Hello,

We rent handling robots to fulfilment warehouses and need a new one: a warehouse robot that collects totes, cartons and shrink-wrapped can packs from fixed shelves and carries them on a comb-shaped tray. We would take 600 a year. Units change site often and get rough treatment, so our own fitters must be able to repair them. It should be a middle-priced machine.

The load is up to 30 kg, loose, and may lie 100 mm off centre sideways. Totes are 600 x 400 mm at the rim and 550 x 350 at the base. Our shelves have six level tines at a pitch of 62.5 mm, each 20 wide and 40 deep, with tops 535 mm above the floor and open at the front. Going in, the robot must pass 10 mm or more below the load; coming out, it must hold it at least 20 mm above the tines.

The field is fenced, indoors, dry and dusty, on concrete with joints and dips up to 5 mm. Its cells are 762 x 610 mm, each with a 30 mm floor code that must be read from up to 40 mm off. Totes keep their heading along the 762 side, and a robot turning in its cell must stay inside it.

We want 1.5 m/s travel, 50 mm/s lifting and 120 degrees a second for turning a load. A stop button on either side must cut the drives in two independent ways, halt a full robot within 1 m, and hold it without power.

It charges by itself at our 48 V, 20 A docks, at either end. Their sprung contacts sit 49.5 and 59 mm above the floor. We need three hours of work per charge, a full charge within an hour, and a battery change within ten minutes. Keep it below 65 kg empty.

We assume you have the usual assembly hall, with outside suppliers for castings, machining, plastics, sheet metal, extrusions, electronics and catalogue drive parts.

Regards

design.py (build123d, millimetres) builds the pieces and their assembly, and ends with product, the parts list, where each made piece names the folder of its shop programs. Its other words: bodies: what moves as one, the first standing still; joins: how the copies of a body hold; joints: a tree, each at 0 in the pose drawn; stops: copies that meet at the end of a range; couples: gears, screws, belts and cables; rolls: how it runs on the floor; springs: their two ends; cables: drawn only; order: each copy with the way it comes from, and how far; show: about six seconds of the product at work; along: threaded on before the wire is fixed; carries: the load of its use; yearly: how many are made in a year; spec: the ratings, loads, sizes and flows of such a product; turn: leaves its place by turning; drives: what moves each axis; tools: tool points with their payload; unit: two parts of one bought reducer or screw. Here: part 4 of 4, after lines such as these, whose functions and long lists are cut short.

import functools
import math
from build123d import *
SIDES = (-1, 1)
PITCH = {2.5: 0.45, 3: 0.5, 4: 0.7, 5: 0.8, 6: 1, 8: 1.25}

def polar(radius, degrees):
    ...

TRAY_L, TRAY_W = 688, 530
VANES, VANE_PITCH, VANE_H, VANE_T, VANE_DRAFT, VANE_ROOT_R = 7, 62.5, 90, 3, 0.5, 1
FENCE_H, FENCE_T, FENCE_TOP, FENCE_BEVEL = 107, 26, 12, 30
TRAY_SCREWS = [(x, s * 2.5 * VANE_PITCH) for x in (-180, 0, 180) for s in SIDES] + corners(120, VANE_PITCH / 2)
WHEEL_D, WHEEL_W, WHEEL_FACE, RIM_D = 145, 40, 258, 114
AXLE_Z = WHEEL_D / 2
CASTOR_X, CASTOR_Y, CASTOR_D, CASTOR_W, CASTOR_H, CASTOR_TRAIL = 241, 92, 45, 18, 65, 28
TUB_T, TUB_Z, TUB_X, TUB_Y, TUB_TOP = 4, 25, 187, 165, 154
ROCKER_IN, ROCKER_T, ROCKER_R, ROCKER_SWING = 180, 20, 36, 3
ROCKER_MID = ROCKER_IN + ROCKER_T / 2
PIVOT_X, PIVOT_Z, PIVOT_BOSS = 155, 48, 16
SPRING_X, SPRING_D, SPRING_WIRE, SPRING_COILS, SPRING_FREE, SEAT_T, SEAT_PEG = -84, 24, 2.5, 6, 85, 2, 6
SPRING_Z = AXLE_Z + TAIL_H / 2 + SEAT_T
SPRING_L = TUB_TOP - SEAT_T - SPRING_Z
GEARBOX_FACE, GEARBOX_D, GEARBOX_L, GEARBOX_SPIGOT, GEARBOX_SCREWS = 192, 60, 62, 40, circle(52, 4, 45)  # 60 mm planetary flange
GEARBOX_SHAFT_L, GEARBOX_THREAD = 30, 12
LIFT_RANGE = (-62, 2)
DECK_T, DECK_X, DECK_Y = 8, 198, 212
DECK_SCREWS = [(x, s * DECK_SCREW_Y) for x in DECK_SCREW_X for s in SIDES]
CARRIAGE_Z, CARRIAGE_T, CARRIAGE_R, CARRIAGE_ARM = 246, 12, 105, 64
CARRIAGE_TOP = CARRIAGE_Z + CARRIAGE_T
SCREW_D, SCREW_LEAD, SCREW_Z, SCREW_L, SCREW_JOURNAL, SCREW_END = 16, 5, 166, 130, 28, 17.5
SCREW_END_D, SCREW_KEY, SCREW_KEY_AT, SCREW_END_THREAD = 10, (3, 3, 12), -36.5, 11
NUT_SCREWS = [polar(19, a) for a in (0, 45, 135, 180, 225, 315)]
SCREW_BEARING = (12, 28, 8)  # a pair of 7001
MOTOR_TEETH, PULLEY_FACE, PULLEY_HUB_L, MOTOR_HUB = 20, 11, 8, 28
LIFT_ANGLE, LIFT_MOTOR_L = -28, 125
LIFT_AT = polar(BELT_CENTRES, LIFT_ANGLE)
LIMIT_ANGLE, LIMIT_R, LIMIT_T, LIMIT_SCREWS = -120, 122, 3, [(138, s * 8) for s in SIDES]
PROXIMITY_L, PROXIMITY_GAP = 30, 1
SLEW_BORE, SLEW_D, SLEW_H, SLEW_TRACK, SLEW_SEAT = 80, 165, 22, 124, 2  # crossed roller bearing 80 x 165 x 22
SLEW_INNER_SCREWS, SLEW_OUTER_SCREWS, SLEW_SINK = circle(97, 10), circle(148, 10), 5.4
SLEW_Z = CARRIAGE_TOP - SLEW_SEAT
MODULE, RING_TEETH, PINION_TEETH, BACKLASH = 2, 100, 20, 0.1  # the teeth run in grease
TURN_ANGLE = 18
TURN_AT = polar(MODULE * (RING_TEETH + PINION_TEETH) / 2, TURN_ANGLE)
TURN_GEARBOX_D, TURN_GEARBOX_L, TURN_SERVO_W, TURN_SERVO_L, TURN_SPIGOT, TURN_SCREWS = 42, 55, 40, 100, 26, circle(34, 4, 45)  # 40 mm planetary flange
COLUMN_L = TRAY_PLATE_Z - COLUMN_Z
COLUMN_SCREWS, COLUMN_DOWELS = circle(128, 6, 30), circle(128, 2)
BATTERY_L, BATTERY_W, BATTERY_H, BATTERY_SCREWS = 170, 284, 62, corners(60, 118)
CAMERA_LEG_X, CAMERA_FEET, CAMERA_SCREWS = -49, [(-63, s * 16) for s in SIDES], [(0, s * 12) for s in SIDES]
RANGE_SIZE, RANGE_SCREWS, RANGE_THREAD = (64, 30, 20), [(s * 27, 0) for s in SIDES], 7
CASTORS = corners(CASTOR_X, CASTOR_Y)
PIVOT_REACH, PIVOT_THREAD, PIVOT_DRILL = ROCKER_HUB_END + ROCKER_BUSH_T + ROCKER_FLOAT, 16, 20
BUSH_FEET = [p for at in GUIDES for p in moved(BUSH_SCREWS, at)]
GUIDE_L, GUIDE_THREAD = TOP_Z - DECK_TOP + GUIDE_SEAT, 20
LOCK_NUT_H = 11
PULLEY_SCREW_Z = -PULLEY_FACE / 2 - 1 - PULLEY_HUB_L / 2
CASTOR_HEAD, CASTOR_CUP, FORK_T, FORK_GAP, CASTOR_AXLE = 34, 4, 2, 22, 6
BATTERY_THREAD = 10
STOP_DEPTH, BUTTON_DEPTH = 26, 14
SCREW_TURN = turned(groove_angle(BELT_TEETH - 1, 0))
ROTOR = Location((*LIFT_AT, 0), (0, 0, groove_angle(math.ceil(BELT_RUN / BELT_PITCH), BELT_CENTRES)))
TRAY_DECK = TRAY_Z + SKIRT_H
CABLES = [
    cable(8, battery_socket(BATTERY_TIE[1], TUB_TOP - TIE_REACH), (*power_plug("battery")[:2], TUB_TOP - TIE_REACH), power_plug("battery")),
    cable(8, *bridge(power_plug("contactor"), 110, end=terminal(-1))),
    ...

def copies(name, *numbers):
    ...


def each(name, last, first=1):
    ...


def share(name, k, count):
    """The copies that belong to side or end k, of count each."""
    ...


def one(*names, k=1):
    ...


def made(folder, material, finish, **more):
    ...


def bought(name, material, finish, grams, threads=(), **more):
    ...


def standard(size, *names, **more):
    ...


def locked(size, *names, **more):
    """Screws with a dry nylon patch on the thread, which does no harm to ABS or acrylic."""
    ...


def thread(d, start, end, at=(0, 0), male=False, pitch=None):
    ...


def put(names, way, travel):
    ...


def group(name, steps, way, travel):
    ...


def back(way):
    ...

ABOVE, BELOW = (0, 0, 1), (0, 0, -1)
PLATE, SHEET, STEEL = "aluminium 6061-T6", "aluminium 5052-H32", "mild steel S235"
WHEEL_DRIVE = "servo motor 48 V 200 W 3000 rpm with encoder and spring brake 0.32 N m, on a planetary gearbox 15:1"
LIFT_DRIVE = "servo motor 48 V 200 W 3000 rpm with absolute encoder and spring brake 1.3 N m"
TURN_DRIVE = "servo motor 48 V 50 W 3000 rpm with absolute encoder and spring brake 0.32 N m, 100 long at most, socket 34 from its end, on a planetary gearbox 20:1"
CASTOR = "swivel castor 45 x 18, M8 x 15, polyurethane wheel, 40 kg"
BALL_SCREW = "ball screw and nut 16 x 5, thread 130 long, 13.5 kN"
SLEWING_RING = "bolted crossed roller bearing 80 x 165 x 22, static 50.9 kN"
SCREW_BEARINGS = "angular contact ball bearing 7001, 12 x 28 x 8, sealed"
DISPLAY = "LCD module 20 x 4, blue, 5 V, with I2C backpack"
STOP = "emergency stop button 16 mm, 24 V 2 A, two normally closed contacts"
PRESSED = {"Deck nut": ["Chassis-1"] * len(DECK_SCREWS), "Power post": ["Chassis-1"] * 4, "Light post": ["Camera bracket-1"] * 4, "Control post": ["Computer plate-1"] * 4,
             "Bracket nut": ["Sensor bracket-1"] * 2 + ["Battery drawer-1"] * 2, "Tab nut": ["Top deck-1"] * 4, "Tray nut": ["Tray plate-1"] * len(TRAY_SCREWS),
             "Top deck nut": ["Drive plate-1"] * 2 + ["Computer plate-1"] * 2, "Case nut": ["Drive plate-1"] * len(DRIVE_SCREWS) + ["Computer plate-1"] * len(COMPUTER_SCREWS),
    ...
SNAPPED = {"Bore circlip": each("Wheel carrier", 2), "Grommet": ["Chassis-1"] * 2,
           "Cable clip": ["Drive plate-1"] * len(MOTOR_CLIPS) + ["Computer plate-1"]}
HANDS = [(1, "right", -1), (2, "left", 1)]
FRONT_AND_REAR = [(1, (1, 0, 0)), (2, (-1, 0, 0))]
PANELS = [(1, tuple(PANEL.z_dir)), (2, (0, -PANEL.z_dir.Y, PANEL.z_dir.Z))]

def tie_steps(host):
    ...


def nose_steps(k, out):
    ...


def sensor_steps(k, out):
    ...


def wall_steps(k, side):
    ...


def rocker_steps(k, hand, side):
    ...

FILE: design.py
def wheel_steps(k, hand, side):
    out = (0, side, 0)
    return [put(one("Wheel spacer", k=k), out, 25), put(one("Wheel key", k=k), (-side, 0, 0), 10),
            *group(f"{hand} wheel", [{"put": one("Wheel hub", k=k)}, {"put": one("Tyre", k=k), "in_place": "poured"}], out, 40),  # the tyre is pressed and cured on the hub
            *[put(one(name, k=k), out, 30) for name in ("Wheel washer", "Large washer", "Wheel screw")]]


def panel_steps(k, out):
    steps = [{"put": ["Control panel-1" if k == 1 else "Service panel-1"]}, put(one("Stop button", "Stop head", k=k), out, 35), put(one("Stop nut", k=k), back(out), 30)]
    if k == 1:
        steps += [put(each("Push button", 3) + each("Lamp", 2) + each("Display screw", 4), out, 20), put(each("Button nut", 3) + each("Lamp nut", 2) + each("Display spacer", 4), back(out), 20),
                  put(one("Display", "Display screen"), back(out), 20), put(each("Display nut", 4), back(out), 12)]
    return [put(one("Side cover", k=k), (0, 2 * k - 3, 0), 100), *group(f"panel {k}", steps, out, 60), put(share("Panel screw", k, 4), out, 20)]


CAMERA_STEPS = [{"put": ["Camera bracket-1"]}, put(each("Light post", 4), ABOVE, 15), put(["Floor camera-1"], ABOVE, 25), put(each("Camera screw", 2), BELOW, 12),
                put(["Light board-1"], BELOW, 15), put(["Lens shade-1", *each("Window spacer", 4)], BELOW, 12), put(["Camera window-1"], BELOW, 12), put(each("Window screw", 4), BELOW, 20)]
CARRIAGE_STEPS = [
    {"put": ["Carriage-1"]}, put(each("Guide bush", 3), BELOW, 70), put(each("Bush screw", len(BUSH_FEET)), BELOW, 20),
    put(one("Ball nut", "Ball screw"), BELOW, 60), put(each("Ball nut screw", len(NUT_SCREWS)), BELOW, 25),
    put(one("Slewing ring outer", "Slewing ring inner"), ABOVE, 60), put(each("Slewing ring screw", len(SLEW_OUTER_SCREWS)), ABOVE, 35),
    put(["Turn motor plate-1"], ABOVE, 30), put(each("Turn plate screw", 4), ABOVE, 20), put(one("Turn gearmotor", "Turn gearbox shaft"), BELOW, 50),
    put(each("Turn motor screw", 4), ABOVE, 20), put(["Pinion-1"], ABOVE, 30), put(["Pinion set screw-1"], (*polar(1, TURN_ANGLE + 180 / PINION_TEETH - 90), 0), 10),
    put(["Proximity sensor-3"], BELOW, 35), put(["Sensor nut-3"], ABOVE, 25)]
LIFT_STEPS = [
    {"put": ["Lift deck-1"]}, put(copies("Spring seat", 3, 4) + ["Battery socket-1"], BELOW, 12), put(one("Converter", "Brake resistor"), ABOVE, 20), *tie_steps("Lift deck-1"),
    put(each("Deck part screw", 4), ABOVE, 30), put(each("Deck part screw", 6, 5), BELOW, 30), put(["Screw housing-1"], ABOVE, 20),
    *[put(one("Screw bearing outer", "Screw bearing inner", k=k), ABOVE, 25) for k in (1, 2)], put(["Bearing cap-1"], ABOVE, 10),
    put(each("Guide shaft", 3), ABOVE, 10), put(each("Low buffer", 3), ABOVE, GUIDE_L),
    put(["Lift motor plate-1"], BELOW, 10), put(each("Lift plate washer", 3), ABOVE, 10), put(each("Lift plate screw", 3), ABOVE, 20),
    put(one("Lift motor", "Lift motor shaft"), ABOVE, 45), put(each("Lift motor screw", 4), ABOVE, LIFT_MOTOR_L + 10),
    *group("carriage", CARRIAGE_STEPS, ABOVE, 210), put(each("Guide screw", 3) + each("Housing screw", 4), BELOW, 25), put(each("Top buffer", 3), ABOVE, 10), put(["Lock nut-1"], BELOW, 40),
    put(["Motor pulley-1"], BELOW, 30), put(["Motor pulley set screw-1"], (ROTOR * Location((1, 0, 0))).position - ROTOR.position, 8),
    {"put": ["Lift belt-1"], "path": [[*polar(28, LIFT_ANGLE), 0], [0, 0, -30]]},  # it is hooked round the motor's pulley while the large one is still off
    put(["Screw key-1"], (SCREW_TURN * Location((1, 0, 0))).position, 6), *[put([name], BELOW, 30) for name in one("Screw pulley", "Pulley washer", "Pulley screw")],
    put(["Limit bracket-1"], ABOVE, 20), put(each("Limit bracket screw", 2), ABOVE, 15),
    put(each("Proximity sensor", 2), (*polar(1, LIMIT_ANGLE), 0), 20), put(each("Sensor nut", 2), (*polar(1, LIMIT_ANGLE), 0), 20), put(each("Antenna", 2), ABOVE, 12)]
DRIVE_STEPS = [{"put": ["Drive plate-1"]}, put(each("Top deck nut", 2), BELOW, 8), put(each("Case nut", 8), (-1, 0, 0), 8), put(each("Servo drive", 4), (1, 0, 0), 30), put(each("Case screw", 8), (1, 0, 0), 30),
               put(each("Cable clip", 4), (1, 0, 0), 10)]
COMPUTER_STEPS = [{"put": ["Computer plate-1"]}, put(each("Top deck nut", 4, 3), BELOW, 8), put(each("Case nut", 12, 9) + each("Control post", 4) + ["Cable clip-5"], (1, 0, 0), 12), *tie_steps("Computer plate-1"),
                  put(one("Computer", "Control board"), (-1, 0, 0), 30), put(each("Case screw", 12, 9) + each("Control board screw", 4), (-1, 0, 0), 30)]
DRAWER_STEPS = [{"put": ["Battery drawer-1"]}, *sensor_steps(*FRONT_AND_REAR[1]), put(["Battery-1"], ABOVE, 70), put(each("Battery screw", 4), BELOW, 15)]

product = {
    "name": "Warehouse robot with a lifting and turning comb tray",
    "yearly": 600,
    "pieces": {
        "Tray": made("tray", "ABS", "black plastic"),
        "Side cover": made("side_cover", "ABS", "black plastic"),
        "End cover": made("end_cover", "ABS", "black plastic"),
        "Tyre": made("tyre", "rubber NBR", "black rubber"),
        "Sensor window": made("sensor_window", "acrylic", "#8fb4cc plastic"),
        "Camera window": made("camera_window", "acrylic", "clear"),
        "Control panel": made("control_panel", SHEET, "black paint"),
        "Service panel": made("service_panel", SHEET, "black paint"),
        "Top deck": made("top_deck", SHEET, "black paint"),
        "Chassis": made("chassis", STEEL, "black paint"),
        "Battery drawer": made("battery_drawer", SHEET, "aluminium"),
        **{name: made(name.lower().replace(" ", "_"), SHEET, "aluminium") for name in (
            "Panel bracket", "Camera bracket", "Sensor bracket", "Limit bracket", "Drive plate", "Computer plate", "Tray plate")},
        **{name: made(name.lower().replace(" ", "_"), PLATE, "aluminium") for name in ("Wheel carrier", "Wheel hub", "Lift deck", "Screw housing", "Carriage")},
        **{name: made(name.lower().replace(" ", "_"), PLATE, "black anodised aluminium") for name in ("Column", "Right rocker", "Left rocker", "Drawer rail")},
        **{name: made(name.lower().replace(" ", "_"), STEEL, "zinc steel") for name in ("Lift motor plate", "Turn motor plate", "Bearing cap")},
        "Wheel washer": made("wheel_washer", STEEL, "blackened steel"),
        **{name: made(name.lower().replace(" ", "_"), "steel C45", "blackened steel") for name in ("Wheel axle", "Pivot shaft", "Ring gear", "Pinion")},
        "Rocker spring": made("rocker_spring", "spring steel", "spring steel"),
        "Spring seat": made("spring_seat", "acetal (POM)", "black plastic"),
        "Contact block": made("contact_block", "acetal (POM)", "black plastic"),
        "Charge contact": made("charge_contact", "copper", "nickel"),
        **{name: made(name.lower().replace(" ", "_"), "FR4", "green plastic") for name in ("Power board", "Control board", "Light board")},

        "Wheel gearmotor": bought(WHEEL_DRIVE, "aluminium", "black paint", 2000, [thread(5, 0, -GEARBOX_THREAD, at) for at in GEARBOX_SCREWS]),
        "Wheel gearbox shaft": bought(WHEEL_DRIVE, "steel", "bright steel", 85),
        "Lift motor": bought(LIFT_DRIVE, "aluminium", "black paint", 1350),
        "Lift motor shaft": bought(LIFT_DRIVE, "steel", "bright steel", 85),
        "Turn gearmotor": bought(TURN_DRIVE, "aluminium", "black paint", 900, [thread(4, 0, -9, at) for at in TURN_SCREWS]),
        "Turn gearbox shaft": bought(TURN_DRIVE, "steel", "bright steel", 42),
        "Ball screw": bought(BALL_SCREW, "bearing steel", "bright steel", 240, [thread(12, -2 * SCREW_BEARING[2] + 1, -SCREW_JOURNAL, male=True, pitch=1),
                                                                               thread(4, -SCREW_JOURNAL - SCREW_END, SCREW_END_THREAD - SCREW_JOURNAL - SCREW_END)]),
        "Ball nut": bought(BALL_SCREW, "bearing steel", "grey steel", 220),
        "Lock nut": bought("bearing lock nut M12 x 1, self-locking", "steel", "blackened steel", 14, [thread(12, 0, LOCK_NUT_H, pitch=1)]),
        "Screw bearing outer": bought(SCREW_BEARINGS, "bearing steel", "bright steel", 16),
        "Screw bearing inner": bought(SCREW_BEARINGS, "bearing steel", "bright steel", 7),
        **standard("BEARING 6805", "Wheel bearing outer", "Wheel bearing inner"),
        "Slewing ring outer": bought(SLEWING_RING, "bearing steel", "bright steel", 1400),
        "Slewing ring inner": bought(SLEWING_RING, "bearing steel", "bright steel", 1200, [thread(5, 0, SLEW_H, at) for at in SLEW_INNER_SCREWS]),
        "Guide shaft": bought("hardened and ground linear shaft 20 h6, cut to length, tapped M8 at both ends", "bearing steel", "bright steel", 372, [thread(8, 0, GUIDE_THREAD), thread(8, GUIDE_L, GUIDE_L - GUIDE_THREAD)]),
        "Guide bush": bought("plain linear bush 20 x 32 x 80, long, with set-in flange and dry-running PTFE liner, 20 kN static", "aluminium", "aluminium", 135),
        "Low buffer": bought("urethane buffer ring for a 20 shaft, 32 x 6", "TPU", "amber rubber", 4),
        "Top buffer": bought("urethane buffer ring for a 20 shaft, 32 x 4", "TPU", "amber rubber", 2.4),
        "Screw pulley": bought("timing pulley round-tooth 5 mm, 60 teeth, 9 wide, without flanges, bore 10 with keyway", "aluminium", "aluminium", 240),
        "Screw key": bought("parallel key DIN 6885 A 3 x 3 x 12", "steel", "bright steel", 0.8),
        "Pulley washer": bought("shaft end washer 4.3 x 16 x 1.5", "steel", "zinc steel", 2),
        "Motor pulley": bought("timing pulley round-tooth 5 mm, 20 teeth, 9 wide, bore 14 with keyway", "aluminium", "aluminium", 28,
                               [{"male": False, "d": 4, "pitch": PITCH[4], "from": [MOTOR_HUB / 2, 0, PULLEY_SCREW_Z], "to": [9.3, 0, PULLEY_SCREW_Z]}]),
        "Lift belt": bought("timing belt round-tooth 5 mm, 9 wide, endless, 500 long, 100 teeth", "rubber", "black rubber", 16, flexible=True),
        "Pivot bush": bought("flanged composite bush 20 x 23 x 11.5, flange 30", "steel", "grey steel", 12),
        "Rocker bush": bought("flanged composite bush 15 x 17 x 9, flange 23", "steel", "grey steel", 4.8),
        "Pivot spacer": bought("spacer sleeve 20 x 28 x 12", "steel", "blackened steel", 28),
        "Pivot washer": bought("shaft end washer 6.4 x 24 x 3", "steel", "blackened steel", 10),
        "Tray sleeve": bought("flanged compression limiter M5, 10 x 4, flange 16", "stainless steel", "stainless steel", 3),
        "Wheel spacer": bought("bearing spacer ring 25 x 28 x 4", "steel", "bright steel", 4),
        "Bore circlip": bought("spiral retaining ring without lugs for a 37 mm bore, 1.5 thick", "spring steel", "blackened spring steel", 3),
        "Wheel key": bought("parallel key DIN 6885 A 6 x 6 x 12", "steel", "bright steel", 3),
        "Large washer": bought("large washer ISO 7093 M8", "steel", "zinc steel", 6),
        "Rocker bumper": bought("urethane-sleeved stop pin 14 x 29, M8 stud", "steel", "amber rubber", 20, [thread(8, 0, -15, male=True)]),
        "Grommet": bought("open grommet, 9 bore, for a 12 hole in 4 plate", "rubber", "black rubber", 0.6),
        "Tie mount": bought("fir-tree mount with cable tie, for a 6.5 hole", "PA6", "black plastic", 0.6),
        "Lens shade": bought("black foam ring 14 x 22, 10 thick, pressed to 7", "foam", "black rubber", 0.2),
        "Window spacer": bought("spacer sleeve M3 x 7", "PA6", "black plastic", 0.2),
        "Cable clip": bought("push-in cable clip on a 14 stand-off, for a 4.8 hole in 2 sheet", "PA6", "black plastic", 0.6),
        "Castor head": bought(CASTOR, "zinc steel", "zinc steel", 36, [thread(8, 0, 15, male=True)]),
        "Castor fork": bought(CASTOR, "zinc steel", "zinc steel", 55),
        "Castor wheel": bought(CASTOR, "TPU", "#d98a2b plastic", 28),

        "Battery": bought("lithium iron phosphate battery 48 V 12 Ah 30 A, with protection board, thermistor, CAN, remote on/off and blind-mate plug", "aluminium", "blue paint", 5800,
                          [thread(5, 0, BATTERY_THREAD, at) for at in BATTERY_SCREWS]),
        "Battery socket": bought("floating blind-mate socket 60 V 40 A, two power and four signal contacts", "PBT-GF30", "black plastic", 45),
        "Contactor": bought("DC contactor 48 V 50 A with mirror contact, coil 24 V 3 W", "PBT-GF30", "black plastic", 130),
        "Charge diodes": bought("ideal diode module with two inputs, 30 A, blocks 150 V reversed, cased", "aluminium", "aluminium", 80),
        "Brake resistor": bought("aluminium-housed resistor 10 ohm 50 W", "aluminium", "aluminium", 32),
        "Converter": bought("DC-DC converter 48 V to 24 V 100 W, cased", "aluminium", "aluminium", 120),
        "Servo drive": bought("servo drive 48 V 10 A, 20 A peak, CAN, 24 V logic supply, with safe torque off, brake output and chopper output", "aluminium", "dark grey paint", 180),
        "Computer": bought("fanless computer 24 V 15 W with inertial sensor and radio", "aluminium", "dark grey paint", 420),
        "Floor camera": bought("USB camera 5 V 1.5 W with wide lens", "aluminium", "black paint", 45, [thread(3, 0, 6, at) for at in CAMERA_SCREWS]),
        "Range sensor": bought("time-of-flight range sensor 24 V 2 W", "PC", "black plastic", 50, [thread(3, 0, -RANGE_THREAD, at) for at in RANGE_SCREWS]),
        "Proximity sensor": bought("inductive proximity sensor M8 x 1, 2 mm on steel and aluminium alike, 24 V, PNP", "stainless steel", "stainless steel", 10, [thread(8, 0, -PROXIMITY_L, male=True, pitch=1)]),
        "Antenna": bought("stud antenna 2.4 and 5 GHz, M6", "ABS", "black plastic", 18, [thread(6, 0, -DECK_T, male=True)]),
        "Display": bought(DISPLAY, "FR4", "black plastic", 60),
        "Display screen": bought(DISPLAY, "glass", "#1f7dff plastic", 15),
        "Display spacer": bought("spacer sleeve M2.5 x 8", "PA6", "black plastic", 0.1),
        "Stop button": bought(STOP, "PA6", "black plastic", 12, [thread(16, 0, -9.5, male=True, pitch=1)]),
        "Stop head": bought(STOP, "PA6", "#d8232a plastic", 6),
        "Stop nut": bought("round panel nut M16 x 1", "PA6", "black plastic", 1, [thread(16, 0, 4, pitch=1)]),
        "Push button": bought("panel push button 8 mm, 24 V 0.5 A", "stainless steel", "stainless steel", 4, [thread(8, 0, -BUTTON_DEPTH, male=True, pitch=0.75)]),
        "Button nut": bought("round panel nut M8 x 0.75", "brass", "nickel", 1, [thread(8, 0, 2.5, pitch=0.75)]),
        "Lamp": bought("panel LED lamp 6 mm, 5 V 0.05 W", "brass", "nickel", 2, [thread(6, 0, -BUTTON_DEPTH, male=True, pitch=0.5)]),
        "Lamp nut": bought("round panel nut M6 x 0.5", "brass", "nickel", 0.6, [thread(6, 0, 2, pitch=0.5)]),

        **locked("ISO4762 M6x20", "Deck screw"),
        **locked("ISO4762 M6x16", "Lift plate screw"),
        **locked("ISO4762 M5x25", "Gearbox screw", "Slewing ring screw", "Ring gear screw"),
        **locked("ISO4762 M5x12", "Lift motor screw", "Bush screw"),
        **locked("ISO7380 M8x20", "Wheel screw", "Guide screw", finish="zinc steel"),
        **locked("ISO7380 M6x16", "Pivot screw"),
        **locked("ISO7380 M5x20", "Ball nut screw"),
        **locked("ISO7380 M5x16", "Housing screw", "Turn plate screw"),
        **locked("ISO7380 M5x14", "Tray screw", finish="stainless steel"),
        **locked("ISO7380 M5x12", "Limit bracket screw", "Rail screw", "Drawer screw", "Battery screw"),
        **locked("ISO7380 M5x12", "Panel screw", finish="stainless steel"),
        **locked("ISO7380 M5x10", "Plate foot screw", "Top deck screw"),
        **locked("ISO7380 M4x12", "Turn motor screw"),
        **locked("ISO7380 M4x10", "End cover screw", "Pulley screw"),
        **locked("ISO7380 M4x8", "Case screw", "Deck part screw"),
        **locked("ISO7380 M4x6", "Camera bracket screw", "Floor screw"),
        **locked("ISO7380 M3x16", "Window screw"),
        **locked("ISO7380 M3x8", "Range sensor screw"),
        **locked("ISO7380 M3x6", "Camera screw", "Power board screw", "Control board screw"),
        **locked("ISO7380 M2.5x16", "Display screw", finish="stainless steel"),
        **locked("ISO10642 M5x20", "Column screw"),
        **locked("ISO4026 M4x6", "Pinion set screw"),
        **locked("ISO4026 M4x5", "Motor pulley set screw"),
        **standard("TAPPING 4.2x16", "Block screw"),
        **standard("TAPPING 2.9x9.5", "Contact screw"),
        **standard("ISO7040 M8", "Castor nut", "Bumper nut"),
        **standard("ISO4035 M8x1", "Sensor nut"),
        **standard("ISO4032 M2.5", "Display nut"),
        **standard("ISO7089 M6", "Lift plate washer"),
        **standard("ISO2338 4x12", "Column dowel"),
        **standard("CLINCH M6", "Deck nut"),
        **standard("CLINCH M5", "Tray nut", "Top deck nut", "Panel nut"),
        **standard("CLINCH M4", "Bracket nut", "Case nut", "Tab nut"),
        **standard("STANDOFF M3x12", "Power post"),
        **standard("STANDOFF M3x10", "Light post", "Control post"),
    },
    "bodies": {
        "frame": ["Chassis-1"],
        **{f"{hand} rocker": one(f"{hand.capitalize()} rocker") + one("Spring seat", "Wheel gearmotor", "Wheel carrier", "Bore circlip", k=k)
           + share("Rocker bush", k, 2) + share("Gearbox screw", k, 4) + share("Wheel bearing outer", k, 2) for k, hand, _ in HANDS},
        **{f"{hand} wheel": one("Wheel gearbox shaft", "Wheel axle", "Wheel spacer", "Wheel key", "Wheel hub", "Tyre", "Wheel washer", "Large washer", "Wheel screw", k=k) + share("Wheel bearing inner", k, 2)
           for k, hand, _ in HANDS},
        "carriage": one("Carriage", "Ball nut", "Slewing ring outer", "Turn motor plate", "Turn gearmotor") + one("Proximity sensor", "Sensor nut", k=3) + each("Guide bush", 3) + each("Bush screw", len(BUSH_FEET))
        + each("Ball nut screw", len(NUT_SCREWS)) + each("Slewing ring screw", len(SLEW_OUTER_SCREWS)) + each("Turn plate screw", 4) + each("Turn motor screw", 4),
        "lift screw": one("Ball screw", "Lock nut", "Screw key", "Screw pulley", "Pulley washer", "Pulley screw") + each("Screw bearing inner", 2),
        "lift rotor": one("Lift motor shaft", "Motor pulley", "Motor pulley set screw"),
        "turntable": one("Slewing ring inner", "Ring gear", "Column", "Tray plate", "Tray") + each("Ring gear screw", len(SLEW_INNER_SCREWS)) + each("Column screw", 2 * len(COLUMN_SCREWS))
        + each("Column dowel", 2) + each("Tray nut", len(TRAY_SCREWS)) + each("Tray sleeve", len(TRAY_SCREWS)) + each("Tray screw", len(TRAY_SCREWS)),
        "pinion": one("Turn gearbox shaft", "Pinion", "Pinion set screw"),
        **{f"castor {part} {k}": [f"Castor {part}-{k}"] for k in range(1, 5) for part in ("fork", "wheel")},
    },
    "joins": [
        *[[f"{name}-{k}", host, how] for how, table in (("press", PRESSED), ("snap", SNAPPED)) for name, hosts in table.items() for k, host in enumerate(hosts, 1)],
        *[[f"{a}-{k}", f"{b}-{k}", how] for a, b, how in (("Tyre", "Wheel hub", "overmould"), ("Sensor window", "End cover", "glue")) for k in (1, 2)],
    ],
    "joints": [
        *[{"name": f"{hand} rocker", "type": "hinge", "on": "frame", "moves": f"{hand} rocker", "at": [PIVOT_X, side * ROCKER_MID, PIVOT_Z], "axis": [0, 1, 0], "range": [-ROCKER_SWING, ROCKER_SWING]}
          for _, hand, side in HANDS],
        *[{"name": f"{hand} wheel", "type": "hinge", "on": f"{hand} rocker", "moves": f"{hand} wheel", "at": [0, side * (WHEEL_FACE - WHEEL_W / 2), AXLE_Z], "axis": [0, 1, 0]} for _, hand, side in HANDS],
        {"name": "lift", "type": "slide", "on": "frame", "moves": "carriage", "at": [0, 0, CARRIAGE_Z], "axis": [0, 0, 1], "range": list(LIFT_RANGE)},
        {"name": "lift screw", "type": "hinge", "on": "frame", "moves": "lift screw", "at": [0, 0, SCREW_Z - SCREW_BEARING[2]], "axis": [0, 0, 1]},
        {"name": "lift rotor", "type": "hinge", "on": "frame", "moves": "lift rotor", "at": [*LIFT_AT, TUB_TOP], "axis": [0, 0, 1]},
        {"name": "turn", "type": "hinge", "on": "carriage", "moves": "turntable", "at": [0, 0, SLEW_Z + SLEW_H / 2], "axis": [0, 0, 1]},
        {"name": "pinion", "type": "hinge", "on": "carriage", "moves": "pinion", "at": [*TURN_AT, CARRIAGE_TOP], "axis": [0, 0, 1]},
        *[{"name": f"castor swivel {k}", "type": "hinge", "on": "frame", "moves": f"castor fork {k}", "at": [x, y, CASTOR_H - CASTOR_CUP], "axis": [0, 0, 1]} for k, (x, y) in enumerate(CASTORS, 1)],
        *[{"name": f"castor wheel {k}", "type": "hinge", "on": f"castor fork {k}", "moves": f"castor wheel {k}", "at": [x - CASTOR_TRAIL, y, CASTOR_D / 2], "axis": [0, 1, 0]} for k, (x, y) in enumerate(CASTORS, 1)],
    ],
    "stops": [
        *[{"joint": f"{hand} rocker", "at": s * ROCKER_SWING, "between": [f"{hand.capitalize()} rocker-1", f"Rocker bumper-{k}"]} for k, hand, _ in HANDS for s in SIDES],
        *[{"joint": "lift", "at": at, "between": ["Guide bush-1", buffer]} for at, buffer in zip(LIFT_RANGE, one("Low buffer", "Top buffer"))],
    ],
    "couples": [
        {"follows": "lift screw", "drive": "lift", "ratio": -360 / SCREW_LEAD, "between": one("Ball screw", "Ball nut"), "unit": True},
        {"follows": "lift rotor", "drive": "lift screw", "between": one("Motor pulley", "Screw pulley"), "belt": "Lift belt-1"},
        {"follows": "pinion", "drive": "turn", "ratio": -RING_TEETH / PINION_TEETH, "between": one("Pinion", "Ring gear")},
    ],
    "springs": [{"copy": f"Rocker spring-{k}", "from": [f"{hand} rocker", [SPRING_X, side * ROCKER_MID, SPRING_Z]], "to": ["frame", [SPRING_X, side * ROCKER_MID, SPRING_Z + SPRING_L]]} for k, hand, side in HANDS],
    "drives": [
        *[{"joint": f"{hand} wheel", "by": one("Wheel gearmotor", "Wheel gearbox shaft", k=k), "rated": 8.6, "peak": 25, "speed": 1200, "brake": True} for k, hand, _ in HANDS],
        {"joint": "lift", "by": one("Lift motor", "Lift motor shaft"), "rated": 2000, "peak": 5000, "speed": 50, "brake": True},
        {"joint": "turn", "by": one("Turn gearmotor", "Turn gearbox shaft"), "rated": 13.5, "peak": 30, "speed": 120, "brake": True},
    ],
    "rolls": {"along": [1, 0, 0], "wheels": [[f"{hand} wheel", f"Tyre-{k}"] for k, hand, _ in HANDS] + [[f"castor wheel {k}", f"Castor wheel-{k}"] for k in range(1, 5)]},
    "tools": [{"on": "Tray-1", "at": [0, 0, TRAY_DECK + VANE_H], "payload_kg": 30}],
    "carries": [{"on": ["Tray-1"], "newtons": 300}],
    "cables": CABLES,
    "order": [
        {"put": ["Chassis-1"]},
        put(each("Deck nut", len(DECK_SCREWS)) + each("Power post", 4), BELOW, 15), *tie_steps("Chassis-1"),
        *[step for end in FRONT_AND_REAR for step in nose_steps(*end)],
        put(["Sensor bracket-1"], ABOVE, 40), put(each("Block screw", 4), ABOVE, 25), *sensor_steps(*FRONT_AND_REAR[0]),
        *group("camera", CAMERA_STEPS, ABOVE, 130), put(each("Camera bracket screw", 2), ABOVE, 12),
        put(one("Contactor", "Charge diodes", "Power board"), ABOVE, 130), put(each("Floor screw", 4) + each("Power board screw", 4), ABOVE, 50),
        *[step for k, _, side in HANDS for step in wall_steps(k, side)],
        put(["Pivot shaft-1"], (0, -1, 0), 2 * PIVOT_REACH),
        *[step for hand in HANDS for step in rocker_steps(*hand)],
        put(each("Rocker spring", 2), ABOVE, 80),  # they stand free until the lift deck presses them down
        *group("lift", LIFT_STEPS, ABOVE, 60),
        *[step for k, out in PANELS for step in group(f"panel bracket {k}", [{"put": one("Panel bracket", k=k)}, put(share("Panel nut", k, 4), back(out), 8)], ABOVE, 20)],
        put(each("Deck screw", len(DECK_SCREWS)), ABOVE, 25),
        *group("column", [{"put": ["Ring gear-1"]}, put(["Column-1"], ABOVE, 10), put(each("Column screw", 6), BELOW, 25), put(each("Column dowel", 2), ABOVE, 12)], ABOVE, 50),
        put(each("Ring gear screw", len(SLEW_INNER_SCREWS)), ABOVE, COLUMN_L + 30),
        *group("drives", DRIVE_STEPS, ABOVE, 20), *group("computer", COMPUTER_STEPS, ABOVE, 20), put(each("Plate foot screw", 4), ABOVE, 15),
        *group("top deck", [{"put": ["Top deck-1"]}, *[put(share("Tab nut", k, 2), back(out), 8) for k, out in FRONT_AND_REAR]], ABOVE, 200),
        put(each("Top deck screw", 4) + each("Guide screw", 6, 4), ABOVE, 25),
        *group("drawer", DRAWER_STEPS, (-1, 0, 0), 220), put(each("Drawer screw", 2), (-1, 0, 0), 60),
        *[step for hand in HANDS for step in wheel_steps(*hand)],
        *[step for k, out in FRONT_AND_REAR for step in (
            *group(f"end {k}", [{"put": one("End cover", k=k)}, put(one("Sensor window", k=k), out, 10)], out, 100), put(share("End cover screw", k, 4), out, 25))],
        *[step for k, out in PANELS for step in panel_steps(k, out)],
        *group("tray plate", [{"put": ["Tray plate-1"]}, put(each("Tray nut", len(TRAY_SCREWS)), BELOW, 8)], ABOVE, 15), put(each("Column screw", 12, 7), ABOVE, 25),
        put(["Tray-1"], ABOVE, 80), put(each("Tray sleeve", len(TRAY_SCREWS)), ABOVE, 100), put(each("Tray screw", len(TRAY_SCREWS)), ABOVE, 100),
    ],
    "show": [
        {"move": {"lift": -60}, "seconds": 1.2}, {"move": {"roll": 300}, "seconds": 1.6}, {"move": {"lift": 0}, "seconds": 1.2},
        {"move": {"turn": 180}, "seconds": 2}, {"move": {"roll": 0, "turn": 90}, "seconds": 1.6},
    ],
    "spec": {"size": [TRAY_L, None, TRAY_DECK + FENCE_H], "grams": 55000, "volts": 48, "watts": 700},
}
